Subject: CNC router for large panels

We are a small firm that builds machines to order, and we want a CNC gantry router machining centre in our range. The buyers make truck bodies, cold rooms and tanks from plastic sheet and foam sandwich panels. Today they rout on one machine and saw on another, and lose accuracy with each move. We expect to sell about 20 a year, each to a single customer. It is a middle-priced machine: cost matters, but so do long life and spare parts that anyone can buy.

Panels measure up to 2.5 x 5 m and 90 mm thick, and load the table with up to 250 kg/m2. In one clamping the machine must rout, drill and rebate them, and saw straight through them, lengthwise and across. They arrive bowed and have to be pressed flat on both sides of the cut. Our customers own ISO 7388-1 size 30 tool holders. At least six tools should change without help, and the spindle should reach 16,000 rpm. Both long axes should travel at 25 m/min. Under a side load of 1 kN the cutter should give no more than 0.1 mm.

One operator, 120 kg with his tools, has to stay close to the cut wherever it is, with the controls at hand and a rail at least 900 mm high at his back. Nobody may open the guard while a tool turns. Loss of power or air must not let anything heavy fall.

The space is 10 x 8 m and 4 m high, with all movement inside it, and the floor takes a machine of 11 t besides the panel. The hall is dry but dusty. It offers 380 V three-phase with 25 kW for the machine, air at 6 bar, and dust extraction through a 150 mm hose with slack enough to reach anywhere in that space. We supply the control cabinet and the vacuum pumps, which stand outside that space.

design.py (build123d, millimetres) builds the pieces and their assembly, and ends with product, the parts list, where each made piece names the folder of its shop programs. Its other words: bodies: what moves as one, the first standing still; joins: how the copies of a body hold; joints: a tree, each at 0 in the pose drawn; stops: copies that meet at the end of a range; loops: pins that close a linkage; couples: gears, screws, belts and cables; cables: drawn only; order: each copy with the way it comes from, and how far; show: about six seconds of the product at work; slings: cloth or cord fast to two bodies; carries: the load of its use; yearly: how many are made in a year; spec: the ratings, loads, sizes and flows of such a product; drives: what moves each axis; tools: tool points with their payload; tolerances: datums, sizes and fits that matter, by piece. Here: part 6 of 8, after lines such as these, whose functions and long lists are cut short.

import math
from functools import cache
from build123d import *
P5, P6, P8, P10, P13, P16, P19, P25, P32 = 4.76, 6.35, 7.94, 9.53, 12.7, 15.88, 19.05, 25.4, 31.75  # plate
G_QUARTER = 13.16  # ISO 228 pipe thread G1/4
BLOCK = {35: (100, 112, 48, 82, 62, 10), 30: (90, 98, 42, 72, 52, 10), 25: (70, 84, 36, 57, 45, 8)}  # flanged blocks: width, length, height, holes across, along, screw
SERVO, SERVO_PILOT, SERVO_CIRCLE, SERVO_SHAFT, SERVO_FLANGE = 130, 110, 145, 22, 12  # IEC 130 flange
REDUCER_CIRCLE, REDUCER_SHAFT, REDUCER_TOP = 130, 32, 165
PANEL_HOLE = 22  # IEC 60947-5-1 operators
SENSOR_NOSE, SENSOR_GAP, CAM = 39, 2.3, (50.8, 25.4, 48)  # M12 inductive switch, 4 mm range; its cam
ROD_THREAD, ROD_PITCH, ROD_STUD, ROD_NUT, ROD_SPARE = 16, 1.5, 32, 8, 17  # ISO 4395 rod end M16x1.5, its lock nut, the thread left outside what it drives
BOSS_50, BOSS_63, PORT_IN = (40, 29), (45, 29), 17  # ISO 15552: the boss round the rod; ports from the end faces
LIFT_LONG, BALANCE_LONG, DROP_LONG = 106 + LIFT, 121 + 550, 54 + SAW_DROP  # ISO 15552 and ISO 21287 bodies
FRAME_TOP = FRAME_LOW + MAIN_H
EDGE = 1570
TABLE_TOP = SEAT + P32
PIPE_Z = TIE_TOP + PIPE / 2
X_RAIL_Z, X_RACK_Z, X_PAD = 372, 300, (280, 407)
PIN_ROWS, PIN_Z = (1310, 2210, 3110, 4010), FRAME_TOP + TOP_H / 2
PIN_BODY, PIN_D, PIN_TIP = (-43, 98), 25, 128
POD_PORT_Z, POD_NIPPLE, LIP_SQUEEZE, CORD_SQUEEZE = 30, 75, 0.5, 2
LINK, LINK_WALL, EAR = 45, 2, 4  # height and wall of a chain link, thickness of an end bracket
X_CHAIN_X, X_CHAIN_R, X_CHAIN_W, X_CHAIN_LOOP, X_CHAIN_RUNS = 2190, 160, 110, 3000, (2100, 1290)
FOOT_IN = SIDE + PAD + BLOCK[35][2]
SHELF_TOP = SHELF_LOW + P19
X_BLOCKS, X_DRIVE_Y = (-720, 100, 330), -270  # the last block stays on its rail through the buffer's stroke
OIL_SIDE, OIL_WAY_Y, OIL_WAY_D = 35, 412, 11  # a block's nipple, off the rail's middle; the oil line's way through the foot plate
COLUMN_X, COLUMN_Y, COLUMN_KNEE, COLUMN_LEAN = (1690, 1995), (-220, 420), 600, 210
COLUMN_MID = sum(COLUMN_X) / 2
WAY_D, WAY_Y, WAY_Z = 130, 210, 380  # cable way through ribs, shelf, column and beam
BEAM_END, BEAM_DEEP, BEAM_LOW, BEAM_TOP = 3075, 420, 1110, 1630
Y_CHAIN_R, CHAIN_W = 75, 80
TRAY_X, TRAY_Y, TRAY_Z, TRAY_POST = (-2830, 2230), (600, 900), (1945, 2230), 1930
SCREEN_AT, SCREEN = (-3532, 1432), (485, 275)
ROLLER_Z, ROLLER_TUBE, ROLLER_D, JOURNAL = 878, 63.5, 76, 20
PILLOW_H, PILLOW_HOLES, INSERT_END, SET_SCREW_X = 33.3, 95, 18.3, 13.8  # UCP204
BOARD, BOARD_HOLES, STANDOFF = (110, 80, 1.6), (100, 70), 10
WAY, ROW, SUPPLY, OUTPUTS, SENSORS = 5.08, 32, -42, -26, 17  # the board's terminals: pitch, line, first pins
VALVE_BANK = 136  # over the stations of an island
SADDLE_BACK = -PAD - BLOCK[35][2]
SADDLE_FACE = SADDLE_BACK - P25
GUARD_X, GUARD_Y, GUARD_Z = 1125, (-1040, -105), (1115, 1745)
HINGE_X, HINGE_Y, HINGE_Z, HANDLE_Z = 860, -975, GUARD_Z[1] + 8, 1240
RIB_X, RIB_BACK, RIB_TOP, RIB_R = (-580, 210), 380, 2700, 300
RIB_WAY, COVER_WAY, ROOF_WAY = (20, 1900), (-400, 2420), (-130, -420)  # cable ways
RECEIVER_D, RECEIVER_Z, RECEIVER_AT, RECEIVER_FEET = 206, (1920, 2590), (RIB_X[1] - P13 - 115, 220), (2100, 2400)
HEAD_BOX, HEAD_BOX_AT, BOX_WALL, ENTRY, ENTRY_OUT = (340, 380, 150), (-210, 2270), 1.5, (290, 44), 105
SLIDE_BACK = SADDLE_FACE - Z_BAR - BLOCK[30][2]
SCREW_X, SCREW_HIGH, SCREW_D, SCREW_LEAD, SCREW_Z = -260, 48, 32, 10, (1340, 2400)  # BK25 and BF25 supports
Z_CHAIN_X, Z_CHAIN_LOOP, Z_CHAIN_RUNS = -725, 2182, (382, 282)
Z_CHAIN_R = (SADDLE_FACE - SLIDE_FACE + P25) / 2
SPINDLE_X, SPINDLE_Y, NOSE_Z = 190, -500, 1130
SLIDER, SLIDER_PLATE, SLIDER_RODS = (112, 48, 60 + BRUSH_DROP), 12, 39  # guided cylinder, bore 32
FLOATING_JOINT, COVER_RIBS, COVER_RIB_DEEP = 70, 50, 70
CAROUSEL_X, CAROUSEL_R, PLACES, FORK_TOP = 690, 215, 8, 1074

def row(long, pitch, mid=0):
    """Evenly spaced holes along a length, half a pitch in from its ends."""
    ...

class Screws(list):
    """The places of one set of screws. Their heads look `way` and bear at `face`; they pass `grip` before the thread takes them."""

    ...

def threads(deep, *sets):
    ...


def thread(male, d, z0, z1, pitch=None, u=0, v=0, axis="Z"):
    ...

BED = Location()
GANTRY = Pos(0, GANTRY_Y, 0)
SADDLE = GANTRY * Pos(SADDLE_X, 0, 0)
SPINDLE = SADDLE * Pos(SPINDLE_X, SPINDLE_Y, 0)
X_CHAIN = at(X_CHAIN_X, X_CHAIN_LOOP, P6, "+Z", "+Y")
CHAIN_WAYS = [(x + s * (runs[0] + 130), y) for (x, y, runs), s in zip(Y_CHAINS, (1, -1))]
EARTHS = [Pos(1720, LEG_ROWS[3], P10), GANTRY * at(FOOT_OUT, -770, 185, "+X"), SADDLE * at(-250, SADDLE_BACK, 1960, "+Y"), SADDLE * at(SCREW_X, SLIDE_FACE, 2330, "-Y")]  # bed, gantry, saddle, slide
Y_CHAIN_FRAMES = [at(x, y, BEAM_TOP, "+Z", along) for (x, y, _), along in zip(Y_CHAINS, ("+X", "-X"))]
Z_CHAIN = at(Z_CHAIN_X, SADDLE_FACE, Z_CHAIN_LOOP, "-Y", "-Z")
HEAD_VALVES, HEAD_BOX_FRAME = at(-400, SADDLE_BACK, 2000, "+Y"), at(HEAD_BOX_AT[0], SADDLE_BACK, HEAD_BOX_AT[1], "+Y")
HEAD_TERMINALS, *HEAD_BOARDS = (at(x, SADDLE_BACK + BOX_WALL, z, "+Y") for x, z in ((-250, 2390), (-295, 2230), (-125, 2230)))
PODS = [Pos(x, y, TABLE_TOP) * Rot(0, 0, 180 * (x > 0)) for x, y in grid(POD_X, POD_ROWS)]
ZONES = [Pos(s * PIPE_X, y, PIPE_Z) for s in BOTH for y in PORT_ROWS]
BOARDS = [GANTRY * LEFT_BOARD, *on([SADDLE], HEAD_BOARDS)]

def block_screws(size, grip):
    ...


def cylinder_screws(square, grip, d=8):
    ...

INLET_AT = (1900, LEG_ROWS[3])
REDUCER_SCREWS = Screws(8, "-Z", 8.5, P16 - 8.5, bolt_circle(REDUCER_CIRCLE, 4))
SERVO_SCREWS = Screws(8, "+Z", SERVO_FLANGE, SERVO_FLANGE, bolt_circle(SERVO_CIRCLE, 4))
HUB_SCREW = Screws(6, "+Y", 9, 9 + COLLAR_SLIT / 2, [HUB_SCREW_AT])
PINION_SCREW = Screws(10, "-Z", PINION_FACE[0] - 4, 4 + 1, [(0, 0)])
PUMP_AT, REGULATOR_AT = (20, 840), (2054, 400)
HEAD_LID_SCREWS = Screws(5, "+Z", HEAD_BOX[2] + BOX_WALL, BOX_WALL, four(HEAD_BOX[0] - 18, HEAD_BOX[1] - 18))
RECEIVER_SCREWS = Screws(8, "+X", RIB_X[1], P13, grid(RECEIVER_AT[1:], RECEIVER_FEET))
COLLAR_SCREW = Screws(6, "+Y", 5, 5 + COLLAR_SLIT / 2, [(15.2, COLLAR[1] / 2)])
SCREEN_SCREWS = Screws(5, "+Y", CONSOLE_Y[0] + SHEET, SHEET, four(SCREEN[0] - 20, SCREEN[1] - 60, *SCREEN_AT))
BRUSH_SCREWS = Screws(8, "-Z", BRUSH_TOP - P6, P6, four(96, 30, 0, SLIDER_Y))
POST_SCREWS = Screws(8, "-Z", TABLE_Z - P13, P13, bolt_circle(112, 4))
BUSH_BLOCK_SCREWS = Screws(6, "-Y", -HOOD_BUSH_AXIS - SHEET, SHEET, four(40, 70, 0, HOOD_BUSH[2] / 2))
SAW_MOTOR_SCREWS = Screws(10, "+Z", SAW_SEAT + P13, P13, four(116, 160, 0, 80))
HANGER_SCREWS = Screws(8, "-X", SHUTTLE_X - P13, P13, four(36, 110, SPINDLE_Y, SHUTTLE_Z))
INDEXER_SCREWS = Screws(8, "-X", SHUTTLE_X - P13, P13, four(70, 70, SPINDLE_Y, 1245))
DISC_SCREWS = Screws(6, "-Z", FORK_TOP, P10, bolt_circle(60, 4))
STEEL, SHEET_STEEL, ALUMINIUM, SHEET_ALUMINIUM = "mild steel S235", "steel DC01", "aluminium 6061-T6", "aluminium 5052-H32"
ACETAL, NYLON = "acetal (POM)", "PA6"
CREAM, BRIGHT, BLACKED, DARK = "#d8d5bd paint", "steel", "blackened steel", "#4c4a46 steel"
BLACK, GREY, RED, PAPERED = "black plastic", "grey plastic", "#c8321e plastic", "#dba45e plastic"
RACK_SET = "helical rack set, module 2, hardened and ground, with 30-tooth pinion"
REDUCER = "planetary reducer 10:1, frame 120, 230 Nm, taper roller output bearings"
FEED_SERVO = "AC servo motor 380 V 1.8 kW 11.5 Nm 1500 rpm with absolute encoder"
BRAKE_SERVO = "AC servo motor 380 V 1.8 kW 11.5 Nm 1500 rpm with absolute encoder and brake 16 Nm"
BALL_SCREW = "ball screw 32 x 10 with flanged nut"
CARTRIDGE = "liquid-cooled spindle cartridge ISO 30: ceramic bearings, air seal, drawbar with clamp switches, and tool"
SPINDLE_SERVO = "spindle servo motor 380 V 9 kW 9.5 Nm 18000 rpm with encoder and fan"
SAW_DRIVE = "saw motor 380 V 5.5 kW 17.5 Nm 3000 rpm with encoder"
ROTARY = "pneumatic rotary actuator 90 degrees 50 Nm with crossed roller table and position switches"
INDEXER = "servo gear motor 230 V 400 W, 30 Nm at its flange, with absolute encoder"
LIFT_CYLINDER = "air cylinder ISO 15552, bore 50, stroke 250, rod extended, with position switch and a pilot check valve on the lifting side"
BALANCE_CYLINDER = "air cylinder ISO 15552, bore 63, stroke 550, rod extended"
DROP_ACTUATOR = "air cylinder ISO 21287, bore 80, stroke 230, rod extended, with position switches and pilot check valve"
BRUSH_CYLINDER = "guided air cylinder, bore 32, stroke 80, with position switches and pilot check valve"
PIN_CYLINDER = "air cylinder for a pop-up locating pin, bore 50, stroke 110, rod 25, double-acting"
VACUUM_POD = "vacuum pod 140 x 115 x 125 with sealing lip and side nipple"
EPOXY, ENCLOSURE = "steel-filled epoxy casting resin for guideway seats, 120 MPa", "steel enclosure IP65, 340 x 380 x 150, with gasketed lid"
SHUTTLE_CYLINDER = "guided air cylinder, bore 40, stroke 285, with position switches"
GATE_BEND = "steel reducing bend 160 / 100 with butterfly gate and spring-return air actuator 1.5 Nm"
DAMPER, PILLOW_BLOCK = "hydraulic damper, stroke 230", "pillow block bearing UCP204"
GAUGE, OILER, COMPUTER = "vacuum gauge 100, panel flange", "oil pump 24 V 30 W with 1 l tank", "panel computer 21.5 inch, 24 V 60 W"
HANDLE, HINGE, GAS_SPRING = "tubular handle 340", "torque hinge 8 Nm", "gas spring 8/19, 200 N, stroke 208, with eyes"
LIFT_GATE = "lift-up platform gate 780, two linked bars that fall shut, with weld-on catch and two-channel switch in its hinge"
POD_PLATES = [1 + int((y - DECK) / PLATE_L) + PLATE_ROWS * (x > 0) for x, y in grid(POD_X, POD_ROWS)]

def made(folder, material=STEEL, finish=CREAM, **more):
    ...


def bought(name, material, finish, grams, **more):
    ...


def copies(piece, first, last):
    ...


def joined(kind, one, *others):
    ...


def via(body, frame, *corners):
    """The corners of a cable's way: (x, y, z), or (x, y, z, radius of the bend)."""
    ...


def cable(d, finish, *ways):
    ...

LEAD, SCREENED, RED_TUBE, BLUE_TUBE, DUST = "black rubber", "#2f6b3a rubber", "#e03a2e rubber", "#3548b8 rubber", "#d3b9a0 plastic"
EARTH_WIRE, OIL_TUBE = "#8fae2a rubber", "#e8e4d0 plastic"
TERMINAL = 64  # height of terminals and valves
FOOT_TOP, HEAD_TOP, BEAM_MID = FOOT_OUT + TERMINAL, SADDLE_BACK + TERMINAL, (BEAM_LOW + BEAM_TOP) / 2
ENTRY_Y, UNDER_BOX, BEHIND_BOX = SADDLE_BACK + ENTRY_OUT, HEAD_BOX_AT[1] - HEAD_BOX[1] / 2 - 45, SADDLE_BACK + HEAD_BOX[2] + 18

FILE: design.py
RECEIVER_VALVE, FRONT_PORTS = RECEIVER_Z[1] + 18, (SHELF_TOP - PORT_IN, SHELF_TOP - LIFT_LONG + PORT_IN)
POWER_SOCKET, ENCODER_SOCKET = (SERVO / 2 + 28, 75), (SERVO / 2 + 10, 14)  # from a servo's axis, from its rear face
TUBE_Z = TABLE_TOP + 6
TRAY_LANE = (sum(TRAY_Y) / 2, TRAY_Z[0] + 85)  # the main hose in its tray
PLUGS = {"supply": (SUPPLY + WAY / 2, -1), "coils": (OUTPUTS + 2.5 * WAY, -1), "pump": (OUTPUTS + 6.5 * WAY, -1), "switches": (SENSORS + 2.5 * WAY, -1), "commands": (OUTPUTS + 4 * WAY, 1), "signals": (SENSORS + 3.5 * WAY, 1)}

OIL_X, OIL_Y, OIL_Z = FOOT_IN - 9, SADDLE_BACK + 9, SLIDE_BACK + 9  # nipples in the flanges of the blocks
PIN_X, PIN_PORT, POD_PORT = -EDGE - 32, PIN_Z + PIN_BODY[0] + 8, TABLE_TOP + POD_PORT_Z
RETURN_X, RETURN_Z, RETURN_PORT = -EDGE - 14, FRAME_TOP, PIN_Z + PIN_BODY[1] - 8  # the pins' return tube, on the main tube's shoulder
STATIONS = dict(zip(("index", "drop", "release", "brush", "shuttle", "gates"), row(VALVE_BANK, VALVE_BANK / 6)))  # the head's valves
COMPUTER_LOW = SCREEN_AT[1] - SCREEN[1] / 2 + 17


def gantry(*corners):
    return via("gantry", GANTRY, *corners)


def saddle(*corners):
    return via("saddle", SADDLE, *corners)


def slide(*corners):
    return via("slide", SADDLE, *corners)


def bed(*corners):
    return via("bed", BED, *corners)


def loop(body, frame, r, u, v=0):
    """Through an energy chain."""
    low = EAR + LINK / 2
    return via(body, frame, (-r - v, u, low - v, r + v), (-r - v, u, low + 2 * r + v, r + v))


def socket(body, frame, long, which, lead=55):
    return via(body, frame, (0, which[0] + lead, long - which[1]), (0, which[0], long - which[1]))


def plug(k, name, high=100):
    """Into a terminal of an IO board."""
    x, side = PLUGS[name]
    return via("saddle" if k else "gantry", BOARDS[k], (x, side * 62, high), (x, side * 62, STANDOFF + 7), (x, side * (ROW + 2), STANDOFF + 7))


def pilot(x, y, k):
    """From a zone valve under the frame to the inlet box."""
    lane, cross = x + 150 + 8 * k, 6220 + 8 * k + x / 30
    return bed((x + 100, y, PIPE_Z + 105), (lane, y, PIPE_Z + 105), (lane, y, 400), (lane, cross, 400), (lane, cross, 120), (INLET_AT[0], cross, 120), (INLET_AT[0], 6380, 75), (INLET_AT[0], INLET_AT[1] - 70, 75))


def foot(s, u, v):
    """From the terminals or valves of a foot through its front rib."""
    return gantry((s * FOOT_TOP, u - 900, 250 + v / 2), (s * (COLUMN_MID + 70 + u), u - 900, 250 + v / 2), (s * (COLUMN_MID + u), -640, WAY_Z + v))


def column(s, u, v):
    """On through the motor box and up the column into the beam."""
    return gantry((s * (COLUMN_MID + u), WAY_Y + v, WAY_Z + v), (s * (COLUMN_MID + u), WAY_Y + v, BEAM_MID + 70 + u))


def laid(width, *tiers):
    """Lays cables side by side in the three tiers of a chain, the thickest outermost: name -> (d, across, outward)."""
    lanes, inside = {}, width - 2 * LINK_WALL
    for v, tier in zip((11, -1, -11), tiers):
        gap, u = (inside - sum(tier.values())) / (len(tier) + 1), -inside / 2
        for name, d in tier.items():
            lanes[name], u = (d, u + gap + d / 2, v), u + gap + d
    return lanes

CORES = {f"spindle {core}": 7 for core in ("U", "V", "W", "PE")}  # screened single cores
MOTORS, CONTROL = dict.fromkeys(("saw", "Y", "Z", "carousel"), 10), dict.fromkeys(("24 V", "bus", "safety"), 8)
ENCODERS = {f"{name} encoder": 8 for name in ("spindle", *MOTORS)}
X_LANES = laid(X_CHAIN_W, {**MOTORS, "left X": 10, "right X": 10, "chiller": 10, "air": 12}, {**ENCODERS, "left X encoder": 8, "right X encoder": 8, **CONTROL}, {**CORES, "fan": 6, "earth": 5, "left board": 6, "computer": 7})
Y_LANES = laid(CHAIN_W, {**MOTORS, **CONTROL}, {**ENCODERS, **CORES}, {"fan": 6, "oil": 4, "earth": 5})
Z_LANES = laid(
    CHAIN_W,
    {"flow": 14, "return": 14, "saw": 10, "drop up": 10, "release": 10, "spindle encoder": 8},
    {**CORES, "saw encoder": 8, "drop down": 8, "index on": 8, "index off": 8, "seal": 6},
    {"saw gate": 8, "spindle gate": 8, "brush down": 6, "brush up": 6, "fan": 6, "drop switches": 5, "index switches": 5, "clamp switches": 5, "brush switches": 5, "earth": 5, "oil": 4},
)


def sheath(name):
    return EARTH_WIRE if name == "earth" else SCREENED if name in ("bus", "left board", "computer") or "encoder" in name else LEAD


def infeed(name, u, v):
    """From the inlet box through the X chain to the back of the right foot."""
    _, across_chain, out = X_LANES[name]
    x = INLET_AT[0] + (0 if name == "air" else -66 if sheath(name) == SCREENED else 66) + across_chain / 4
    lane, low = X_CHAIN_X + across_chain, P6 + EAR + LINK / 2
    floor = bed((x, INLET_AT[1] - 70, P10 + 55 - out), (x, 6200, 75 - out), (lane, 5750, 75 - out), (lane, 5400, low - out))
    turn = gantry((lane, 395, low + 2 * X_CHAIN_R + out, 90), (COLUMN_MID + u, 395, WAY_Z + v, 90))
    return floor + loop("gantry", X_CHAIN, X_CHAIN_R, -across_chain, out) + turn


def crossing(k, lane, out=0):
    """From the beam through a Y chain into the saddle's housing."""
    (x, y), s, low = CHAIN_WAYS[k], 1 - 2 * k, BEAM_TOP + EAR + LINK / 2
    rise = gantry((x + s * (out + 4), y + 0.85 * lane, BEAM_MID + 70), (x + s * (out + 4), y + 0.85 * lane, low - out))
    return rise + loop("gantry", GANTRY * Y_CHAIN_FRAMES[k], Y_CHAIN_R, s * lane, out) + saddle((RIB_X[k] + s * 200, y + lane, low + 2 * Y_CHAIN_R + out))


def out_of_box(x):
    """Down through the head box's cable entry, and back."""
    return saddle((x, ENTRY_Y, UNDER_BOX), (x, BEHIND_BOX, UNDER_BOX))


def terminals(u):
    """From the saddle's terminals."""
    return via("saddle", SADDLE * HEAD_TERMINALS, (u, 0, TERMINAL), (u, 0, ENTRY_OUT - BOX_WALL)) + out_of_box(HEAD_TERMINALS.position.X + u)


def head_board(k, name):
    """From a terminal of an IO board in the head box."""
    return plug(k, name, ENTRY_OUT - BOX_WALL)[::-1] + out_of_box(HEAD_BOARDS[k - 1].position.X + PLUGS[name][0])


def valves(station, port):
    """From the left or right fitting of a valve on the head's island."""
    x, _, z = HEAD_VALVES.position + (STATIONS[station] + 5.5 * port, 0, 0)
    return saddle((x, HEAD_TOP, z), (x, 70, z))


def gallery(u):
    """From the supply gallery in that island's base."""
    return via("saddle", SADDLE * HEAD_VALVES, (u, 30, 14), (u, 85, 14), (u, 85, 134))


def down_z(u, v):
    """Out of the housing, through the Z chain and up under the head cover."""
    x, y, z = Z_CHAIN_X + u, SADDLE_FACE - EAR - LINK / 2, RIB_WAY[1] + u
    out = saddle((RIB_X[0] + 80, RIB_WAY[0] + v, z), (x, RIB_WAY[0] + v, z), (x, RIB_WAY[0] + v, 1705 - v), (x, y + v, 1705 - v))
    back = slide((x, y - 2 * Z_CHAIN_R - v, 1780), (x, u - 400, 1780), (x, u - 400, 1975 + v), (-560, u - 400, 1975 + v), (-560, u - 400, 2200 + v))
    return out + loop("saddle", SADDLE * Z_CHAIN, Z_CHAIN_R, -u, v) + back


def z_cable(name, finish, start, *ways):
    d, u, v = Z_LANES[name]
    return cable(d, finish, start, down_z(u, v), *ways)


def into_headstock(u, v, z):
    """On down through the headstock's top."""
    return to_spindle(u, v / 2 - 20) + via("slide", SPINDLE, (u, 190 + v, 2300), (u, 190 + v, z))


def to_spindle(u, v):
    """Out of the head cover, over the spindle motor."""
    return slide((-100, COVER_WAY[0] + u, COVER_WAY[1] + v), (SPINDLE_X - 30, COVER_WAY[0] + u, COVER_WAY[1] + v))


def to_carousel(u):
    return saddle((RIB_X[1] - 70, RIB_WAY[0], RIB_WAY[1] + u), (990 + u, RIB_WAY[0], RIB_WAY[1] + u), (990 + u, -380, 1700))


def sensor(body, frame, lead=50):
    return via(body, frame, (0, 0, 13 + lead), (0, 0, 13))


def earth(body, k):
    return via(body, EARTHS[k], (44, 0, 60), (44, 0, 3, 15), (24, 0, 3))


def oil(u):
    """From the pump round to the back of the left column."""
    return gantry((u - 2075, PUMP_AT[0] + 72, 870), (u - 2075, 490 - u, 870), (u - 2075, 490 - u, 665))


def oil_up(u):
    """On through the column into the beam."""
    return oil(u) + gantry((u - COLUMN_MID, 490 - u, 665), (u - COLUMN_MID, 165, 665), (u - COLUMN_MID, 165, BEAM_MID + 70))


def oil_in(s):
    """Round a foot's gusset and through its plate to the last block, clear of the bed's end cover."""
    x, z = s * (COLUMN_X[1] + 25), X_RAIL_Z + OIL_SIDE
    return gantry((x, 490, z), (x, OIL_WAY_Y, z), (s * OIL_X, OIL_WAY_Y, z), (s * OIL_X, X_BLOCKS[-1] + BLOCK[35][1] / 2, z))


def gaps(places, long):
    """From the end of each block or pin to the next."""
    return [(a + long / 2, b - long / 2) for a, b in zip(places, places[1:])]


def pin_return(y, s):
    """From the port at a pin's rod end down to the main tube."""
    return bed((RETURN_X, y, RETURN_PORT), (RETURN_X, y + s * 36, RETURN_PORT), (RETURN_X, y + s * 36, RETURN_Z))


def table_tube(y, sway, x0, x1):
    step = (x1 - x0) / 5
    return bed((x0, y, POD_PORT), *[(x0 + step * k, y + sway * way, TUBE_Z + 14 * (k % 2), 600) for k, way in ((1, 0), (2, 1), (3, -0.4), (4, 0))], (x1, y, POD_PORT))


product = {
    "name": "CNC gantry router machining centre",
    "yearly": 20,
    "pieces": {
        "Side foot": made("side_foot"),
        "Centre foot": made("centre_foot"),
        "Leg": made("leg"),
        "Main tube": made("main_tube"),
        "Tie": made("tie"),
        "Left edge tube": made("left_edge_tube"),
        "Right edge tube": made("right_edge_tube"),
        "Seam member": made("seam_member"),
        "Cross member": made("cross_member"),
        "Cover rail": made("cover_rail"),
        "X pad": made("x_pad"),
        "X ledge": made("x_ledge"),
        "X rail seat": bought(EPOXY, "resin", DARK, 3300),
        "X rack seat": bought(EPOXY, "resin", DARK, 2100),
        "Dowel 5x35": {"bought": "ISO2338 5x35"},
        "Dowel 12x45": {"bought": "ISO2338 12x45"},
        "Stop pad": made("stop_pad"),
        "Limit cam": made("limit_cam"),
        "Trough tie": made("trough_tie"),
        "Chain trough": made("chain_trough"),
        "Vacuum main": bought("PVC pressure pipe 75 with end cap and five outlets", "PVC", GREY, 9000),
        "Pipe clip": bought("saddle clip 75", STEEL, BRIGHT, 120),
        "Screw M6x12": {"bought": "ISO4762 M6x12"},
        "Zone valve": bought("vacuum zone valve DN32, air-piloted, solvent socket and flat flange", "PVC", GREY, 600),
        "Valve gasket": bought("closed-cell foam rubber gasket 72 x 52, self-adhesive", "foam", "black rubber", 2),
        "X rail": bought("profile rail size 35, butt-jointed set 8320", STEEL, BRIGHT, 52000),
        "Screw M8x30": {"bought": "ISO4762 M8x30"},
        "X rack": bought(RACK_SET, STEEL, DARK, 33000),
        "Screw M6x30": {"bought": "ISO4762 M6x30"},
        "Guide block 35": bought("flanged guide block size 35 with wipers", STEEL, BRIGHT, 1600, threads=threads(18, block_screws(35, 0))),
        "Stop block": made("stop_block", STEEL, BLACKED),
        "Washer M10": {"bought": "ISO7089 M10"},
        "Screw M10x30": {"bought": "ISO4762 M10x30"},
        "Table plate": made("table_plate", "phenolic laminate", "#4a3a36 plastic"),
        "Countersunk screw M6x40": {"bought": "ISO10642 M6x40"},
        "Gauge cover": made("gauge_cover", SHEET_STEEL),
        "Front cover": made("front_cover", SHEET_STEEL),
        "Right rear cover": made("right_rear_cover", SHEET_STEEL),
        "Left rear cover": made("left_rear_cover", SHEET_STEEL),
        "Vacuum gauge": bought(GAUGE, STEEL, BLACK, 450),
        "Gauge dial": bought(GAUGE, ALUMINIUM, "white plastic", 30),
        "Button screw M5x16": {"bought": "ISO7380 M5x16"},
        "Lock nut M5": {"bought": "ISO7040 M5"},
        "Black button": bought("selector switch 22 mm, 24 V", NYLON, BLACK, 50, threads=thread(True, PANEL_HOLE, 0, -20, 1.5)),
        "Green button": bought("lit push button 22 mm, 24 V", NYLON, "#1f9e55 plastic", 50, threads=thread(True, PANEL_HOLE, 0, -20, 1.5)),
        "Panel nut": bought("panel nut M22x1.5", NYLON, BLACK, 3, threads=thread(False, PANEL_HOLE, 0, 5, 1.5)),
        "Left deck": made("left_deck", SHEET_ALUMINIUM, "#dfe2e2 aluminium"),
        "Right deck": made("right_deck", SHEET_ALUMINIUM, "#dfe2e2 aluminium"),
        "Countersunk screw M6x16": {"bought": "ISO10642 M6x16"},
        "Valve strip": made("valve_strip", ALUMINIUM, "aluminium"),
        "Edge strip": made("edge_strip", ALUMINIUM, "aluminium"),
        "Stop pin": bought(PIN_CYLINDER, ALUMINIUM, "aluminium", 1000),
        "Pin rod": bought(PIN_CYLINDER, STEEL, "chrome", 520),
        "Screw M6x16": {"bought": "ISO4762 M6x16"},
        "Inlet box": bought("heavy-duty connector box: 380 V 63 A, signals, air", ALUMINIUM, GREY, 2500),
        "Earth lug": bought("ring terminal 6 mm2, M6", "copper", "copper", 3),
        "Screw M6x10": {"bought": "ISO4762 M6x10"},
        "Foot plate": made("foot_plate"),
        "Jack block": made("jack_block"),
        "Buffer lug": made("buffer_lug"),
        "X buffer": bought("cellular polyurethane buffer 56 x 110 with steel face and M12 stud, 465 J in 76 of stroke", "TPU", "black rubber", 270, threads=thread(True, 12, 0, -20)),
        "Thin nut M8": {"bought": "ISO4035 M8"},
        "Front rib": made("front_rib"),
        "Motor rib": made("motor_rib"),
        "Foot gusset": made("foot_gusset"),
        "Foot shelf": made("foot_shelf"),
        "Column side": made("column_side"),
        "Pump side": made("pump_side"),
        "Column front": made("column_front"),
        "Column back": made("column_back"),
        "Column cap": made("column_cap"),
        "Inner gusset": made("inner_gusset"),
        "Outer gusset": made("outer_gusset"),
        "Platform arm": made("platform_arm"),
        "Arm flange": made("arm_flange"),
        "Chain arm": made("chain_arm"),
        "Screw M10x40": {"bought": "ISO4762 M10x40"},
        "Motor plate": made("motor_plate", STEEL, BLACKED),
        "Reducer case": bought(REDUCER, STEEL, BRIGHT, 5200, threads=threads(20, REDUCER_SCREWS, SERVO_SCREWS.within(Pos(0, 0, REDUCER_TOP)))),
        "Reducer output": bought(REDUCER, STEEL, BRIGHT, 1900, threads=threads(24, PINION_SCREW)),
        "Reducer input": bought(REDUCER, STEEL, BRIGHT, 700, threads=threads(20, HUB_SCREW)),
        "Screw M6x25": {"bought": "ISO4762 M6x25"},
        "Access plug": bought("push-in rubber blanking plug 24", "rubber", "black rubber", 4),
        "Screw M8x20": {"bought": "ISO4762 M8x20"},
        "Pinion": bought(RACK_SET, STEEL, DARK, 520),
        "End ring": bought("shaft end washer 10.5 x 40 x 4", STEEL, BRIGHT, 36),
        "Screw M10x25": {"bought": "ISO4762 M10x25"},
        "Servo case": bought(FEED_SERVO, ALUMINIUM, BLACK, 7000),
        "Servo rotor": bought(FEED_SERVO, STEEL, BRIGHT, 2800),
        "Screw M10x35": {"bought": "ISO4762 M10x35"},
        "Screw M8x25": {"bought": "ISO4762 M8x25"},
        "Limit switch": bought("inductive limit switch M12, 24 V", STEEL, BRIGHT, 60, threads=thread(True, 12, 0, -SENSOR_NOSE)),
        "Standoff": bought("hexagon standoff M3 x 10, male and female", "brass", "brass", 2, threads=thread(True, 3, 0, -6) + thread(False, 3, STANDOFF, STANDOFF - 7)),
        "IO board": made("io_board", "FR4", "green"),
        "Screw M3x6": {"bought": "ISO4762 M3x6"},
        "Valve island": bought("valve island, six stations, 5/2 solenoid valves 24 V 3 W with spring return", ALUMINIUM, "aluminium", 1600),
        "Dump valve": bought("two-channel safety dump valve G1/2 with soft start and pressure switch, 24 V 2 x 4 W", ALUMINIUM, "aluminium", 900),
        "Roller regulator": bought("relieving air regulator G1/4, set to 2 bar", ALUMINIUM, BLACK, 250),
        "Terminal block": bought("terminal strip, 800 V: 6 mm2 41 A for the spindle, three-tier 2.5 mm2 24 A for the rest, screen clamps", NYLON, GREY, 800),
        "Left box cover": made("left_box_cover", SHEET_STEEL),
        "Right box cover": made("right_box_cover", SHEET_STEEL),
        "Button screw M6x12": {"bought": "ISO7380 M6x12"},
        "Motor cover": made("motor_cover", SHEET_STEEL),
        "Box lid": made("box_lid", SHEET_STEEL),
        "Grommet 16": bought("push-in rubber grommet 16", "rubber", "black rubber", 1),
        "Grommet 30": bought("push-in rubber grommet 30", "rubber", "black rubber", 9),
        "Grommet 90 long": bought("push-in rubber grommet 90 long", "rubber", "black rubber", 15),
        "Air regulator": bought("air regulator G1/4 with gauge", ALUMINIUM, BLACK, 300, threads=thread(True, G_QUARTER, 0, -12)),
        "Oil pump": bought(OILER, ALUMINIUM, BLACK, 1600),
        "Oil tank": bought(OILER, "PC", "#d8d8e0 plastic", 300),
        "Wide chain bracket": bought("end bracket for energy chain 110", NYLON, BLACK, 50),
        "X chain": bought("energy chain 45 x 110, R160", NYLON, BLACK, 3000),
        "Beam plate": made("beam_plate"),
        "Beam foot plate": made("beam_foot_plate"),
        "Diaphragm": made("diaphragm"),
        "Beam wall": made("beam_wall"),
        "Beam back": made("beam_back"),
        "Hand hole cover": made("hand_hole_cover", SHEET_STEEL),
        "Dowel 10x45": {"bought": "ISO2338 10x45"},
        "Y rail seat": bought(EPOXY, "resin", DARK, 2300),
        "Y rack seat": bought(EPOXY, "resin", DARK, 1200),
        "Chain plate": made("chain_plate"),
        "Left beam end": made("left_beam_end"),
        "Right beam end": made("right_beam_end"),
        "Beam pad": made("beam_pad"),
        "Y rail pad": made("y_rail_pad"),
        "Y rack pad": made("y_rack_pad"),
        "Stop lug": made("stop_lug"),
        "Lift cheek": made("lift_cheek"),
        "Tray stub": made("tray_stub"),
        "Tray post": made("tray_post"),
        "Tray seat": made("tray_seat"),
        "Dust outlet": made("dust_outlet"),
        "Shelf post": made("shelf_post"),
        "Shelf runner": made("shelf_runner"),
        "Shelf bar": made("shelf_bar"),
        "Shelf plate": made("shelf_plate"),
        "Chiller stay": made("chiller_stay"),
        "Tube cap": bought("ribbed tube insert 38 x 38", NYLON, BLACK, 10),
        "Rear lift plate": made("rear_lift_plate"),
        "Guide bush": made("guide_bush", "phosphor bronze", "bronze"),
        "Lift cylinder": bought(LIFT_CYLINDER, ALUMINIUM, "aluminium", 2000, threads=threads(22, cylinder_screws(46.5, 0))),
        "Lift rod": bought(LIFT_CYLINDER, STEEL, BRIGHT, 1000, threads=thread(True, ROD_THREAD, 0, ROD_STUD, ROD_PITCH)),
        "Rod nut": bought("thin nut ISO 8675 M16x1.5", STEEL, BRIGHT, 19, threads=thread(False, ROD_THREAD, 0, ROD_NUT, ROD_PITCH)),
        "Stop collar": bought("slit clamping collar 20 x 40 x 15", STEEL, BRIGHT, 100, threads=threads(11, COLLAR_SCREW)),
        "Screw M8x35": {"bought": "ISO4762 M8x35"},
        "Lift head": made("lift_head"),
        "Guide rod": bought("hard-chromed guide shaft 20 h6 with M12 end", STEEL, "chrome", 980, threads=thread(True, 12, 0, 15)),
        "Screw M16x45": {"bought": "ISO4762 M16x45"},
        "Y rail": bought("profile rail size 35, butt-jointed set 5520", STEEL, BRIGHT, 34800),
        "Y rack": bought(RACK_SET, STEEL, DARK, 15500),
        "Front lift plate": made("front_lift_plate"),
        "Front roller tube": made("front_roller_tube", STEEL, BRIGHT),
        "Journal": made("journal", STEEL, BRIGHT),
        "Front roller cover": bought("polyurethane roller sleeve 76 x 63.6, 80 Shore A", "TPU", "#8a4038 rubber", 4900),
        "Pillow block": bought(PILLOW_BLOCK, "cast iron", "black paint", 520),
        "Bearing insert": bought(PILLOW_BLOCK, STEEL, BRIGHT, 130, threads=thread(False, 6, JOURNAL / 2, 16.5, u=SET_SCREW_X)),
        "Set screw M6x6": {"bought": "ISO4026 M6x6"},
        "Rear roller tube": made("rear_roller_tube", STEEL, BRIGHT),
        "Rear roller cover": bought("polyurethane roller sleeve 76 x 63.6, 80 Shore A", "TPU", "#8a4038 rubber", 4400),
        "Left tray floor": made("left_tray_floor", SHEET_STEEL),
        "Right tray floor": made("right_tray_floor", SHEET_STEEL),
        "Tray side": made("tray_side", SHEET_STEEL),
        "Screw M8x12": {"bought": "ISO4762 M8x12"},
        "Long rail": made("long_rail"),
        "Cross rail": made("cross_rail"),
        "Platform floor": made("platform_floor"),
        "Railing post": made("railing_post"),
        "Arm post": made("arm_post"),
        "Hung post": made("hung_post"),
        "Bay rail": made("bay_rail"),
        "Inner rail": made("inner_rail"),
        "Platform screen": made("platform_screen", SHEET_STEEL),
        "Platform gate": bought(LIFT_GATE, STEEL, CREAM, 6000),
        "Bar catch": bought(LIFT_GATE, STEEL, CREAM, 60),
        "Screw M8x50": {"bought": "ISO4762 M8x50"},
        "Chiller": bought("spindle chiller 1.5 kW, 380 V", STEEL, "#dcd8c4 paint", 52000, inside="#4a4a44 paint"),
        "Lock nut M6": {"bought": "ISO7040 M6"},
        "Saddle": made("saddle"),
        "Saddle cheek": made("saddle_cheek"),
        "Chain bridge": made("chain_bridge"),
        "Motor seat": made("motor_seat"),
        "Saddle rib": made("saddle_rib"),
        "Z rail bar": made("z_rail_bar"),
        "Shuttle post": made("shuttle_post"),
        "Shuttle seat": made("shuttle_seat"),
        "Grommet 110": bought("push-in rubber grommet 110", "rubber", "black rubber", 25),
        "Buffer": bought("rubber buffer 28 x 20 with M12 stud", "rubber", "black rubber", 30, threads=thread(True, 12, 0, -12)),
        "Bellows frame": made("bellows_frame", STEEL, "black paint"),
        "Left bellows": bought("frameless pleated bellows of coated cloth 0.4, 100 to 3750 long", "fabric", "#1c1f1e fabric", 6000),
        "Right bellows": bought("frameless pleated bellows of coated cloth 0.4, 100 to 3750 long", "fabric", "#1c1f1e fabric", 6000),
        "Chain bracket": bought("end bracket for energy chain 80", NYLON, BLACK, 45),
        "Left Y chain": bought("energy chain 45 x 80, R75", NYLON, BLACK, 1300),
        "Right Y chain": bought("energy chain 45 x 80, R75", NYLON, BLACK, 1400),
        "Rear cover": made("rear_cover", SHEET_STEEL),
        "Head box": bought(ENCLOSURE, STEEL, "grey paint", 4100, threads=threads(16, HEAD_LID_SCREWS)),
        "Head box lid": bought(ENCLOSURE, STEEL, "grey paint", 1500),
        "Cable entry": bought("split cable entry frame IP65 with rubber inserts", "rubber", "black rubber", 150),
        "Button screw M5x12": {"bought": "ISO7380 M5x12"},
        "Air receiver": bought("air receiver 20 l, 11 bar, with non-return, 8 bar relief and bleed valves", STEEL, CREAM, 9000, threads=threads(11.5, RECEIVER_SCREWS.within(Pos(-RECEIVER_AT[0], -RECEIVER_AT[1], 0)))),
        "Z rail seat": bought(EPOXY, "resin", DARK, 430),
        "Grommet 50": bought("push-in rubber grommet 50", "rubber", "black rubber", 3),
        "Z rail": bought("profile rail size 30 x 1360", STEEL, BRIGHT, 6100),
        "Guide block 30": bought("flanged guide block size 30 with wipers", STEEL, BRIGHT, 1100, threads=threads(18, block_screws(30, 0))),
        "Ball screw": bought(BALL_SCREW, STEEL, BRIGHT, 6300, threads=thread(True, 25, SCREW_Z[1] + 42, SCREW_Z[1] + 64, 1.5)),
        "Ball nut": bought(BALL_SCREW, STEEL, BRIGHT, 1000),
        "Nut housing": made("nut_housing", ALUMINIUM, "aluminium"),
        "Fixed support": bought("screw support BK25 with paired angular-contact bearings", STEEL, BLACKED, 2200),
        "Locknut": bought("bearing locknut M25x1.5", STEEL, BRIGHT, 80, threads=thread(False, 25, 0, 18, 1.5)),
        "Floating support": bought("screw support BF25 with a radial bearing", STEEL, BLACKED, 1500),
        "Z coupling": bought("disc coupling 20 / 22, 60 Nm, clamping hubs", ALUMINIUM, "aluminium", 600),
        "Screw M10x80": {"bought": "ISO4762 M10x80"},
        "Z servo case": bought(BRAKE_SERVO, ALUMINIUM, BLACK, 9000),
        "Z servo rotor": bought(BRAKE_SERVO, STEEL, BRIGHT, 3400),
        "Balance cylinder": bought(BALANCE_CYLINDER, ALUMINIUM, "aluminium", 4200, threads=threads(22, cylinder_screws(56.5, 0))),
        "Balance rod": bought(BALANCE_CYLINDER, STEEL, "chrome", 2000, threads=thread(True, ROD_THREAD, 0, ROD_STUD, ROD_PITCH)),
        "Screw M8x40": {"bought": "ISO4762 M8x40"},
        "Balance lug": made("balance_lug", STEEL, BLACKED),
        "Z plate": made("z_plate", ALUMINIUM, "aluminium"),
        "Chain bar": made("chain_bar", STEEL, BLACKED),
        "Z chain": bought("energy chain 45 x 80, R75", NYLON, BLACK, 550),
        "Headstock back": made("headstock_back"),
        "Headstock floor": made("headstock_floor"),
        "Headstock side": made("headstock_side"),
        "Headstock top": made("headstock_top"),
        "Spindle cartridge": bought(CARTRIDGE, STEEL, BRIGHT, 24000),
        "Spindle shaft": bought(CARTRIDGE, STEEL, BRIGHT, 9000),
        "Slot cutter": bought(CARTRIDGE, STEEL, BRIGHT, 1100),
        "Hood plate": made("hood_plate"),
        "Hood spigot": made("hood_spigot"),
        "Brush": bought("strip brush 62 high with a foam-tape back", NYLON, "#8a6a45 plastic", 250),
        "Brush cylinder": bought(BRUSH_CYLINDER, ALUMINIUM, "aluminium", 1600),
        "Brush rods": bought(BRUSH_CYLINDER, STEEL, BRIGHT, 1300, threads=threads(SLIDER_PLATE, BRUSH_SCREWS)),
        "Screw M6x60": {"bought": "ISO4762 M6x60"},
        "Screw M8x16": {"bought": "ISO4762 M8x16"},
        "Screw M12x45": {"bought": "ISO4762 M12x45"},
        "Spindle coupling": bought("balanced disc coupling 28 / 28, clamping hubs", ALUMINIUM, "aluminium", 800),
        "Spindle motor": bought(SPINDLE_SERVO, STEEL, "#1b1b1b paint", 46000),
        "Spindle rotor": bought(SPINDLE_SERVO, STEEL, BRIGHT, 14000),
        "Screw M12x40": {"bought": "ISO4762 M12x40"},
        "Headstock cover": made("headstock_cover", SHEET_STEEL),
        "Drop rail": bought("profile rail size 25 x 600", STEEL, BRIGHT, 1900),
        "Guide block 25": bought("flanged guide block size 25 with wipers", STEEL, BRIGHT, 600, threads=threads(18, block_screws(25, 0))),
        "Carrier back": made("carrier_back"),
        "Carrier floor": made("carrier_floor"),
        "Carrier gusset": made("carrier_gusset"),
        "Carrier skirt": made("carrier_skirt"),
        "Carrier bridge": made("carrier_bridge"),
        "Saw spigot": made("saw_spigot"),
        "Spigot ring": made("spigot_ring"),
        "Spigot neck": made("spigot_neck"),
        "Hood stub": made("hood_stub"),
        "Rotary case": bought(ROTARY, ALUMINIUM, "aluminium", 8500),
        "Rotary table": bought(ROTARY, STEEL, BRIGHT, 3500, threads=threads(20, POST_SCREWS)),
        "Saw seat": made("saw_seat"),
        "Saw post": made("saw_post"),
        "Post flange": made("post_flange"),
        "Dowel 8x24": {"bought": "ISO2338 8x24"},
        "Saw motor": bought(SAW_DRIVE, ALUMINIUM, "aluminium", 21000, threads=threads(20, SAW_MOTOR_SCREWS)),
        "Saw rotor": bought(SAW_DRIVE, STEEL, BRIGHT, 9000, threads=thread(True, 24, 14, 39)),
        "Saw flange": made("saw_flange", "steel C45", BRIGHT),
        "Drive flange": made("drive_flange", "steel C45", BRIGHT),
        "Dowel 10x24": {"bought": "ISO2338 10x24"},
        "Saw blade": bought("carbide saw blade 400 x 3.2 x 30, pin holes 2/10/60", STEEL, BRIGHT, 2900),
        "Nut M24": {"bought": "ISO4032 M24"},
        "Hood back": made("hood_back", SHEET_STEEL),
        "Hood rim": made("hood_rim", SHEET_STEEL),
        "Hood front": made("hood_front", SHEET_STEEL),
        "Hood post": made("hood_post"),
        "Hood skid": made("hood_skid", ACETAL, BLACK),
        "Hood bush": bought("linear ball bush block SCS20LUU with seals", ALUMINIUM, "aluminium", 690, threads=threads(12, BUSH_BLOCK_SCREWS)),
        "Hood shaft": bought("hardened shaft 20 h6 x 225 with M12 end", STEEL, "chrome", 560, threads=thread(True, 12, 0, 12)),
        "Damper": bought(DAMPER, ALUMINIUM, "aluminium", 1800, threads=thread(True, ROD_THREAD, 0, -12, ROD_PITCH)),
        "Damper rod": bought(DAMPER, STEEL, BLACKED, 540, threads=thread(True, 12, 0, 12)),
        "Head cover": made("head_cover"),
        "Head roof": made("head_roof"),
        "Cover bar": made("cover_bar"),
        "Cover rib": made("cover_rib"),
        "Drop shelf": made("drop_shelf"),
        "Damper lug": made("damper_lug", STEEL, "black paint"),
        "Stand side": made("stand_side"),
        "Stand bar": made("stand_bar"),
        "Stand top": made("stand_top"),
        "Duct tee": bought("steel duct tee 160 / 150", STEEL, CREAM, 3600),
        "Reducing bend": bought(GATE_BEND, STEEL, CREAM, 900),
        "Gate cylinder": bought(GATE_BEND, ALUMINIUM, DARK, 200),
        "Gate flap": bought(GATE_BEND, STEEL, BRIGHT, 230),
        "Drop valve": bought("one-way flow control block G1/4", ALUMINIUM, BLACK, 400),
        "Grommet 90": bought("push-in rubber grommet 90", "rubber", "black rubber", 9),
        "Grommet 50 long": bought("push-in rubber grommet 50 long", "rubber", "black rubber", 5),
        "Drop cylinder": bought(DROP_ACTUATOR, ALUMINIUM, "aluminium", 3600, threads=threads(22, cylinder_screws(72, 0, 10))),
        "Drop rod": bought(DROP_ACTUATOR, STEEL, "chrome", 1300, threads=thread(True, ROD_THREAD, 0, ROD_STUD, ROD_PITCH)),
        "Floating joint": bought("floating joint M16x1.5", STEEL, BRIGHT, 600, threads=thread(True, ROD_THREAD, 0, -24, ROD_PITCH) + thread(False, ROD_THREAD, FLOATING_JOINT, FLOATING_JOINT - 26, ROD_PITCH)),
        "Hose clip": bought("stepped worm-drive hose clip 100", STEEL, BRIGHT, 75),
        "Left hose": bought("spiral dust hose 100, polyurethane cloth on wire", "TPU", "#d3b9a0 plastic", 1100),
        "Right hose": bought("spiral dust hose 100, polyurethane cloth on wire", "TPU", "#d3b9a0 plastic", 950),
        "Hose connector": bought("steel hose connector 100", STEEL, BRIGHT, 450),
        "Stretch hose": bought("spiral dust hose 100, polyurethane cloth on wire", "TPU", "#d3b9a0 plastic", 950),
        "Shuttle body": bought(SHUTTLE_CYLINDER, ALUMINIUM, "aluminium", 7000),
        "Shuttle rods": bought(SHUTTLE_CYLINDER, STEEL, BRIGHT, 5000, threads=threads(18, HANGER_SCREWS)),
        "Screw M10x65": {"bought": "ISO4762 M10x65"},
        "Indexer": bought(INDEXER, ALUMINIUM, "aluminium", 5000, threads=threads(18, INDEXER_SCREWS.within(Pos(-CAROUSEL_X, -SPINDLE_Y, 0)))),
        "Indexer flange": bought(INDEXER, STEEL, BRIGHT, 1400, threads=threads(13, DISC_SCREWS)),
        "Carousel hanger": made("carousel_hanger"),
        "Tool disc": made("tool_disc", ALUMINIUM, "aluminium"),
        "Screw M6x20": {"bought": "ISO4762 M6x20"},
        "Tool fork": made("tool_fork", ACETAL, BLACK),
        "Fork washer": bought("large washer ISO 7093, 6.4 x 18 x 1.6", STEEL, BRIGHT, 3),
        "Spare tool": bought("ISO 7388-1 size 30 holder with ER32 collet and 8 mm router bit", STEEL, BRIGHT, 800),
        "Guard rail": made("guard_rail"),
        "Guard side": made("guard_side", SHEET_STEEL),
        "Guard stay": made("guard_stay"),
        "Strut boss": made("strut_boss"),
        "Door switch": bought("inductive safety switch M12, two channels, 24 V", STEEL, BRIGHT, 60, threads=thread(True, 12, 0, -SENSOR_NOSE)),
        "Door lock": bought("permanent-magnet guard lock 500 N with M12 stud, released by 24 V 6 W", STEEL, BRIGHT, 420, threads=thread(True, 12, 0, -12)),
        "Stud": {"bought": "STUD M5x15"},
        "Side window": made("side_window", "PC", PAPERED),
        "Pane washer": bought("large washer ISO 7093, 5.3 x 15 x 1", STEEL, BRIGHT, 1),
        "Guard door": made("guard_door", SHEET_STEEL),
        "Door lug": made("door_lug"),
        "Front window": made("front_window", "PC", PAPERED),
        "Handle bar": bought(HANDLE, ALUMINIUM, BLACK, 200),
        "Handle end": bought(HANDLE, NYLON, RED, 40, threads=threads(14, Screws(6, "+Y", GUARD_Y[0], 0, [(170, HANDLE_Z)]))),
        "Hinge leaf": bought(HINGE, STEEL, CREAM, 120),
        "Door leaf": bought(HINGE, STEEL, CREAM, 100),
        "Gas spring rod": bought(GAS_SPRING, STEEL, "chrome", 160),
        "Gas spring tube": bought(GAS_SPRING, STEEL, "black paint", 230),
        "Strut pin": bought("shoulder screw ISO 7379, 10 x 12, M8", STEEL, BRIGHT, 22, threads=thread(True, 8, 0, -13)),
        "Console upright": made("console_upright"),
        "Console lug": made("console_lug"),
        "Console arm": made("console_arm"),
        "Console knuckle": made("console_knuckle"),
        "Knuckle spacer": made("knuckle_spacer"),
        "Knuckle end": made("knuckle_end"),

        "Console post": made("console_post"),
        "Keyboard tray": made("keyboard_tray", SHEET_STEEL),
        "Console shell": made("console_shell", SHEET_STEEL),
        "Clinch nut": {"bought": "CLINCH M5"},
        "Console side": made("console_side", SHEET_STEEL),
        "Console plate": made("console_plate"),
        "Screw M16x220": {"bought": "ISO4762 M16x220"},
        "Nut M16": {"bought": "ISO4032 M16"},
        "Panel computer": bought(COMPUTER, ALUMINIUM, BLACK, 5000, threads=threads(7, SCREEN_SCREWS)),
        "Screen": bought(COMPUTER, "glass", "#8fb596 plastic", 500),
        "Button screw M5x8": {"bought": "ISO7380 M5x8"},
        "Red button": bought("push button 22 mm, 24 V", NYLON, RED, 50, threads=thread(True, PANEL_HOLE, 0, -20, 1.5)),
        "Emergency stop": bought("emergency stop button 22 mm, two channels, 24 V", NYLON, RED, 90, threads=thread(True, PANEL_HOLE, 0, -20, 1.5)),
        "Handwheel": bought("handwheel pulse generator 24 V", NYLON, BLACK, 200, threads=thread(True, PANEL_HOLE, 0, -20, 1.5)),
        "Console back": made("console_back", SHEET_STEEL),
        "Keyboard": bought("USB keyboard", "ABS", BLACK, 600),
        "Mouse": bought("USB mouse", "ABS", BLACK, 90),
        "Sealing cord": bought("closed-cell foam rubber sealing cord for a 6 mm groove", "foam", "black rubber", 3),
        "Vacuum pod": bought(VACUUM_POD, NYLON, "#262a2a plastic", 1300),
        "Pod lip": bought(VACUUM_POD, "rubber", "black rubber", 6),
        "Pod valve": bought("vacuum valve with knob, on a weighted base", ALUMINIUM, "aluminium", 800),
        "Hand valve": bought("rotary hand valve G1/4", ALUMINIUM, DARK, 500),
        "Port plug": bought("rubber port plug 40 with tube nipple", "rubber", "black rubber", 25),
        "Panel": bought("foam sandwich panel, 90 thick", "PVC", "#dcdcc8 plastic", 28000, prop=True),
    },
    "bodies": {
        "bed": [],
        "gantry": [
            *copies("Guide block 35", 1, 6), *copies("Foot plate", 1, 2), *copies("Jack block", 1, 2), *copies("Buffer lug", 1, 4), *copies("Front rib", 1, 2), *copies("Motor rib", 1, 4),
            *copies("Foot gusset", 1, 2), *copies("Foot shelf", 1, 2), *copies("Column side", 1, 3), "Pump side-1", *copies("Column front", 1, 2), *copies("Column back", 1, 2),
            *copies("Column cap", 1, 2), *copies("Inner gusset", 1, 4), *copies("Outer gusset", 1, 4), "Platform arm-1", "Arm flange-1", "Chain arm-1", *copies("Screw M10x40", 1, 24),
            *copies("X buffer", 1, 4), *copies("Motor plate", 1, 2), *copies("Reducer case", 1, 2), *copies("Access plug", 1, 2), *copies("Screw M8x20", 1, 8), *copies("Servo case", 1, 2),
            *copies("Screw M8x30", 209, 216), *copies("Screw M8x30", 221, 358), *copies("Washer M10", 1, 8), *copies("Screw M10x35", 1, 8), *copies("Screw M10x35", 13, 28),
            *copies("Screw M8x25", 1, 2), *copies("Thin nut M8", 1, 2), "Limit switch-1", *copies("Standoff", 1, 4), "IO board-1", *copies("Screw M3x6", 1, 4), "Valve island-1",
            *copies("Screw M6x12", 11, 26), "Dump valve-1", "Roller regulator-1", "Terminal block-1", "Earth lug-2", "Screw M6x10-2", "Left box cover-1", "Right box cover-1",
            *copies("Button screw M6x12", 1, 60), *copies("Motor cover", 1, 2), *copies("Box lid", 1, 2), *copies("Grommet 16", 1, 3), "Grommet 16-5", *copies("Grommet 30", 1, 2),
            *copies("Grommet 90 long", 1, 4), "Air regulator-1", "Oil pump-1", "Oil tank-1", "Wide chain bracket-2", "X chain-1", *copies("Beam plate", 1, 3),
            *copies("Beam foot plate", 1, 2), *copies("Diaphragm", 1, 10), *copies("Beam wall", 1, 3), *copies("Beam back", 1, 3), "Chain plate-1", "Left beam end-1", "Right beam end-1",
            *copies("Beam pad", 1, 2), *copies("Y rail pad", 1, 2), "Y rack pad-1", *copies("Stop lug", 1, 4), *copies("Limit cam", 3, 4), *copies("Lift cheek", 1, 4),
            *copies("Tray stub", 1, 2), *copies("Tray post", 1, 2), *copies("Tray seat", 1, 2), "Dust outlet-1", *copies("Shelf post", 1, 4), *copies("Shelf runner", 1, 4),
            *copies("Shelf bar", 1, 4), *copies("Shelf plate", 1, 2), *copies("Chiller stay", 1, 2), *copies("Tube cap", 1, 4), *copies("Rear lift plate", 1, 2), *copies("Guide bush", 1, 8),
            *copies("Lift cylinder", 1, 4), *copies("Screw M8x35", 1, 16), *copies("Screw M16x45", 1, 16), *copies("Dowel 12x45", 5, 8), *copies("Hand hole cover", 1, 6),
            *copies("Y rail seat", 1, 2), "Y rack seat-1", *copies("Y rail", 1, 2), "Y rack-1", *copies("Screw M6x30", 129, 158), *copies("Dowel 5x35", 17, 19),
            *copies("Front lift plate", 1, 2), "Left tray floor-1", "Right tray floor-1", *copies("Tray side", 1, 4), *copies("Screw M8x12", 1, 8), *copies("Long rail", 1, 3),
            *copies("Cross rail", 1, 6), "Platform floor-1", *copies("Railing post", 1, 4), "Arm post-1", *copies("Hung post", 1, 2), *copies("Bay rail", 1, 3), "Inner rail-1",
            "Platform screen-1", "Platform gate-1", "Bar catch-1", *copies("Screw M8x20", 21, 22), *copies("Screw M8x50", 1, 6), "Chiller-1", *copies("Screw M6x16", 25, 32), *copies("Lock nut M6", 1, 4), *copies("Buffer", 1, 4),
            *copies("Bellows frame", 1, 2), *copies("Chain bracket", 1, 2), "Console upright-1", "Console lug-1", "Console arm-1", "Console knuckle-1", "Knuckle spacer-1", "Knuckle end-1",
            "Console post-1", *copies("Screw M10x30", 25, 26), "Keyboard tray-1", "Console shell-1", *copies("Clinch nut", 1, 4), *copies("Console side", 1, 2), "Console plate-1",
            "Screw M16x220-1", "Nut M16-1", "Panel computer-1", "Screen-1", *copies("Button screw M5x8", 1, 8), "Red button-1", "Green button-2", "Emergency stop-1", "Handwheel-1",
            *copies("Panel nut", 3, 6), "Console back-1", "Grommet 50-2", "Grommet 50 long-2", "Keyboard-1", "Mouse-1",
        ],
        "saddle": [
            "Motor plate-3", "Reducer case-3", "Access plug-3", *copies("Screw M8x20", 9, 14), "Servo case-3", *copies("Screw M8x30", 217, 220), *copies("Screw M8x30", 359, 392),
            *copies("Screw M8x30", 397, 400), *copies("Washer M10", 9, 12), *copies("Screw M10x35", 9, 12), "Screw M8x25-3", "Thin nut M8-3", *copies("Guide block 35", 7, 12), "Saddle-1",
            *copies("Saddle cheek", 1, 2), "Chain bridge-1", "Motor seat-1", *copies("Saddle rib", 1, 2), *copies("Z rail bar", 1, 2), *copies("Stop lug", 5, 12), "Jack block-3",
            "Shuttle post-1", "Shuttle seat-1", *copies("Grommet 110", 1, 2), *copies("Screw M10x40", 25, 48), *copies("Buffer", 5, 8), *copies("Limit switch", 2, 4),
            *copies("Bellows frame", 3, 4), *copies("Screw M6x16", 33, 36), "Left bellows-1", "Right bellows-1", *copies("Chain bracket", 3, 5), *copies("Screw M6x10", 5, 13),
            "Left Y chain-1", "Right Y chain-1", "Head box-1", "Cable entry-1", *copies("Standoff", 5, 12), *copies("IO board", 2, 3), *copies("Screw M3x6", 5, 12), "Valve island-2",
            *copies("Screw M6x12", 27, 32), "Terminal block-2", "Head box lid-1", *copies("Button screw M5x12", 1, 4), "Air receiver-1", "Earth lug-3", "Rear cover-1",
            *copies("Button screw M6x12", 61, 66), *copies("Button screw M6x12", 83, 90), "Grommet 50-1", *copies("Z rail seat", 1, 2), *copies("Z rail", 1, 2), "Fixed support-1",
            "Floating support-1", *copies("Screw M10x80", 1, 6), "Z servo case-1", *copies("Balance cylinder", 1, 2), *copies("Screw M8x40", 1, 8), "Shuttle body-1",
            *copies("Screw M10x65", 1, 4), "Guard rail-1", *copies("Guard side", 1, 2), *copies("Guard stay", 1, 2), *copies("Strut boss", 1, 2), "Door switch-1", "Door lock-1",
            *copies("Stud", 1, 8), *copies("Side window", 1, 2), *copies("Pane washer", 1, 8), *copies("Lock nut M5", 4, 11), *copies("Hinge leaf", 1, 2),
            *copies("Button screw M5x16", 4, 7), *copies("Strut pin", 1, 2),
        ],
        "left pinion": ["Reducer output-1", "Pinion-1", "End ring-1", "Screw M10x25-1"],
        "right pinion": ["Reducer output-2", "Pinion-2", "End ring-2", "Screw M10x25-2"],
        "Y pinion": ["Reducer output-3", "Pinion-3", "End ring-3", "Screw M10x25-3"],
        "left rotor": ["Reducer input-1", "Servo rotor-1", "Screw M6x25-1"],
        "right rotor": ["Reducer input-2", "Servo rotor-2", "Screw M6x25-2"],
        "Y rotor": ["Reducer input-3", "Servo rotor-3", "Screw M6x25-3"],
        "rear lift": [
            *copies("Lift rod", 1, 2), *copies("Rod nut", 1, 2), *copies("Lift head", 1, 2), *copies("Guide rod", 1, 4), *copies("Stop collar", 1, 4), *copies("Screw M6x16", 17, 20),
            *copies("Pillow block", 3, 4), *copies("Screw M10x30", 13, 16),
        ],
        "front lift": [
            *copies("Lift rod", 3, 4), *copies("Rod nut", 3, 4), *copies("Lift head", 3, 4), *copies("Guide rod", 5, 8), *copies("Stop collar", 5, 8), *copies("Screw M6x16", 21, 24),
            *copies("Pillow block", 1, 2), *copies("Screw M10x30", 9, 12),
        ],
        "front roller": ["Front roller tube-1", *copies("Journal", 1, 2), "Front roller cover-1", *copies("Bearing insert", 1, 2), *copies("Set screw M6x6", 1, 2)],
        "rear roller": ["Rear roller tube-1", *copies("Journal", 3, 4), "Rear roller cover-1", *copies("Bearing insert", 3, 4), *copies("Set screw M6x6", 3, 4)],
        "slide": [
            *copies("Guide block 30", 1, 6), "Ball nut-1", "Nut housing-1", *copies("Screw M8x30", 393, 396), *copies("Balance rod", 1, 2), *copies("Rod nut", 5, 6),
            *copies("Balance lug", 1, 2), "Z plate-1", *copies("Screw M10x35", 29, 60), "Earth lug-4", "Screw M6x10-14", "Chain bar-1", *copies("Screw M8x40", 9, 10), "Chain bracket-6",
            *copies("Screw M6x12", 33, 34), "Z chain-1", "Headstock back-1", "Headstock floor-1", *copies("Headstock side", 1, 2), "Headstock top-1", "Spindle cartridge-1",
            *copies("Screw M8x35", 17, 22), "Brush cylinder-1", *copies("Screw M6x60", 1, 4), *copies("Screw M12x45", 1, 6), *copies("Dowel 10x45", 1, 2), "Spindle motor-1",
            *copies("Screw M12x40", 1, 4), "Headstock cover-1", *copies("Button screw M6x12", 67, 70), "Grommet 16-4", *copies("Drop rail", 1, 2), *copies("Screw M6x30", 159, 178),
            "Damper rod-1", "Head cover-1", "Head roof-1", "Cover bar-1", *copies("Cover rib", 1, 2), "Drop shelf-1", "Damper lug-1", *copies("Stand side", 1, 2), *copies("Stand bar", 1, 2),
            "Stand top-1", "Duct tee-1", *copies("Reducing bend", 1, 2), *copies("Gate cylinder", 1, 2), "Drop valve-1", *copies("Screw M6x16", 39, 40), *copies("Lock nut M6", 5, 6),
            "Grommet 90-1", "Grommet 50 long-1", *copies("Screw M8x20", 15, 20), "Drop cylinder-1", *copies("Screw M10x30", 21, 24), *copies("Hose clip", 1, 2), *copies("Hose clip", 5, 6),
            "Left hose-1", "Right hose-1", "Hose connector-1", "Stretch hose-1",
        ],
        "screw": ["Ball screw-1", "Locknut-1", "Z coupling-1", "Z servo rotor-1"],
        "spindle": ["Spindle shaft-1", "Slot cutter-1", "Spindle coupling-1", "Spindle rotor-1"],
        "carrier": [
            *copies("Guide block 25", 1, 4), "Carrier back-1", "Carrier floor-1", *copies("Carrier gusset", 1, 2), "Carrier skirt-1", "Carrier bridge-1", "Saw spigot-1", "Spigot ring-1",
            "Spigot neck-1", "Hood stub-1", *copies("Screw M8x30", 401, 420), "Rotary case-1", "Damper-1", "Floating joint-1", *copies("Rod nut", 7, 8), "Drop rod-1", "Hose clip-3",
        ],
        "swivel": [
            "Rotary table-1", "Saw seat-1", "Saw post-1", "Post flange-1", *copies("Dowel 8x24", 1, 2), "Saw motor-1", *copies("Screw M10x30", 17, 20), *copies("Hood shaft", 1, 2),
            *copies("Stop collar", 9, 10), *copies("Screw M6x16", 37, 38), *copies("Screw M8x30", 421, 424),
        ],
        "blade": ["Saw rotor-1", "Drive flange-1", *copies("Dowel 10x24", 1, 2), "Saw blade-1", "Saw flange-1", "Nut M24-1"],
        "saw hood": [
            "Hood back-1", "Hood rim-1", *copies("Hood post", 1, 4), "Hood stub-2", *copies("Hood bush", 1, 2), *copies("Button screw M6x12", 71, 82), "Hood front-1",
            *copies("Hood skid", 1, 2), *copies("Button screw M5x12", 5, 12),
        ],
        "saw gate": ["Gate flap-1"],
        "spindle gate": ["Gate flap-2"],
        "shuttle": ["Shuttle rods-1", "Indexer-1", "Carousel hanger-1", *copies("Screw M8x30", 425, 432)],
        "carousel": [
            "Indexer flange-1", "Tool disc-1", *copies("Screw M6x20", 1, 4), *copies("Tool fork", 1, 8), *copies("Fork washer", 1, 16), *copies("Screw M6x30", 179, 194), "Spare tool-1",
        ],
        "door": [
            "Guard door-1", *copies("Door lug", 1, 2), *copies("Stud", 9, 20), *copies("Front window", 1, 2), *copies("Pane washer", 9, 20), *copies("Lock nut M5", 12, 27), "Handle bar-1",
            *copies("Handle end", 1, 2), *copies("Button screw M6x12", 91, 92), *copies("Door leaf", 1, 2), *copies("Button screw M5x16", 8, 11), *copies("Strut pin", 3, 4),
        ],
        "left spring rod": ["Gas spring rod-1"],
        "right spring rod": ["Gas spring rod-2"],
        "left spring tube": ["Gas spring tube-1"],
        "right spring tube": ["Gas spring tube-2"],
        "pin 1": ["Pin rod-1"],
        "pin 2": ["Pin rod-2"],
        "pin 3": ["Pin rod-3"],
        "pin 4": ["Pin rod-4"],
        "pin 5": ["Pin rod-5"],
        "pin 6": ["Pin rod-6"],
        "pin 7": ["Pin rod-7"],
        "pin 8": ["Pin rod-8"],
        "brush hood": ["Brush rods-1", "Hood plate-1", "Hood spigot-1", "Brush-1", *copies("Screw M8x16", 1, 4), "Hose clip-4"],
    },
    "joins": [  # welds are MIG fillets and butts, stitched on thin sheet; every screw without a lock nut gets thread lock
        *joined("glue", "Vacuum main-1", *copies("Zone valve", 1, 5)),
        *joined("glue", "Vacuum main-2", *copies("Zone valve", 6, 10)),
        *[[f"Zone valve-{k}", f"Valve gasket-{k}", "glue"] for k in range(1, len(ZONES) + 1)],
        *[[f"Vacuum pod-{k}", f"Pod lip-{k}", "glue"] for k in range(1, len(PODS) + 1)],
        *[[f"Table plate-{plate}", f"Sealing cord-{k}", "press"] for k, plate in enumerate(POD_PLATES, 1)],
        *joined("glue", "X rail seat-1", *copies("X pad", 1, 2)),
        *joined("glue", "X rail seat-2", *copies("X pad", 3, 4)),
        *joined("glue", "X rack seat-1", *copies("X pad", 1, 2)),
        *joined("glue", "X rack seat-2", *copies("X pad", 3, 4)),
        *joined("glue", "Y rail seat-1", "Y rail pad-1"),
        *joined("glue", "Y rail seat-2", "Y rail pad-2"),
        *joined("glue", "Y rack seat-1", "Y rack pad-1"),
        *joined("glue", "Z rail seat-1", "Z rail bar-1"),
        *joined("glue", "Z rail seat-2", "Z rail bar-2"),
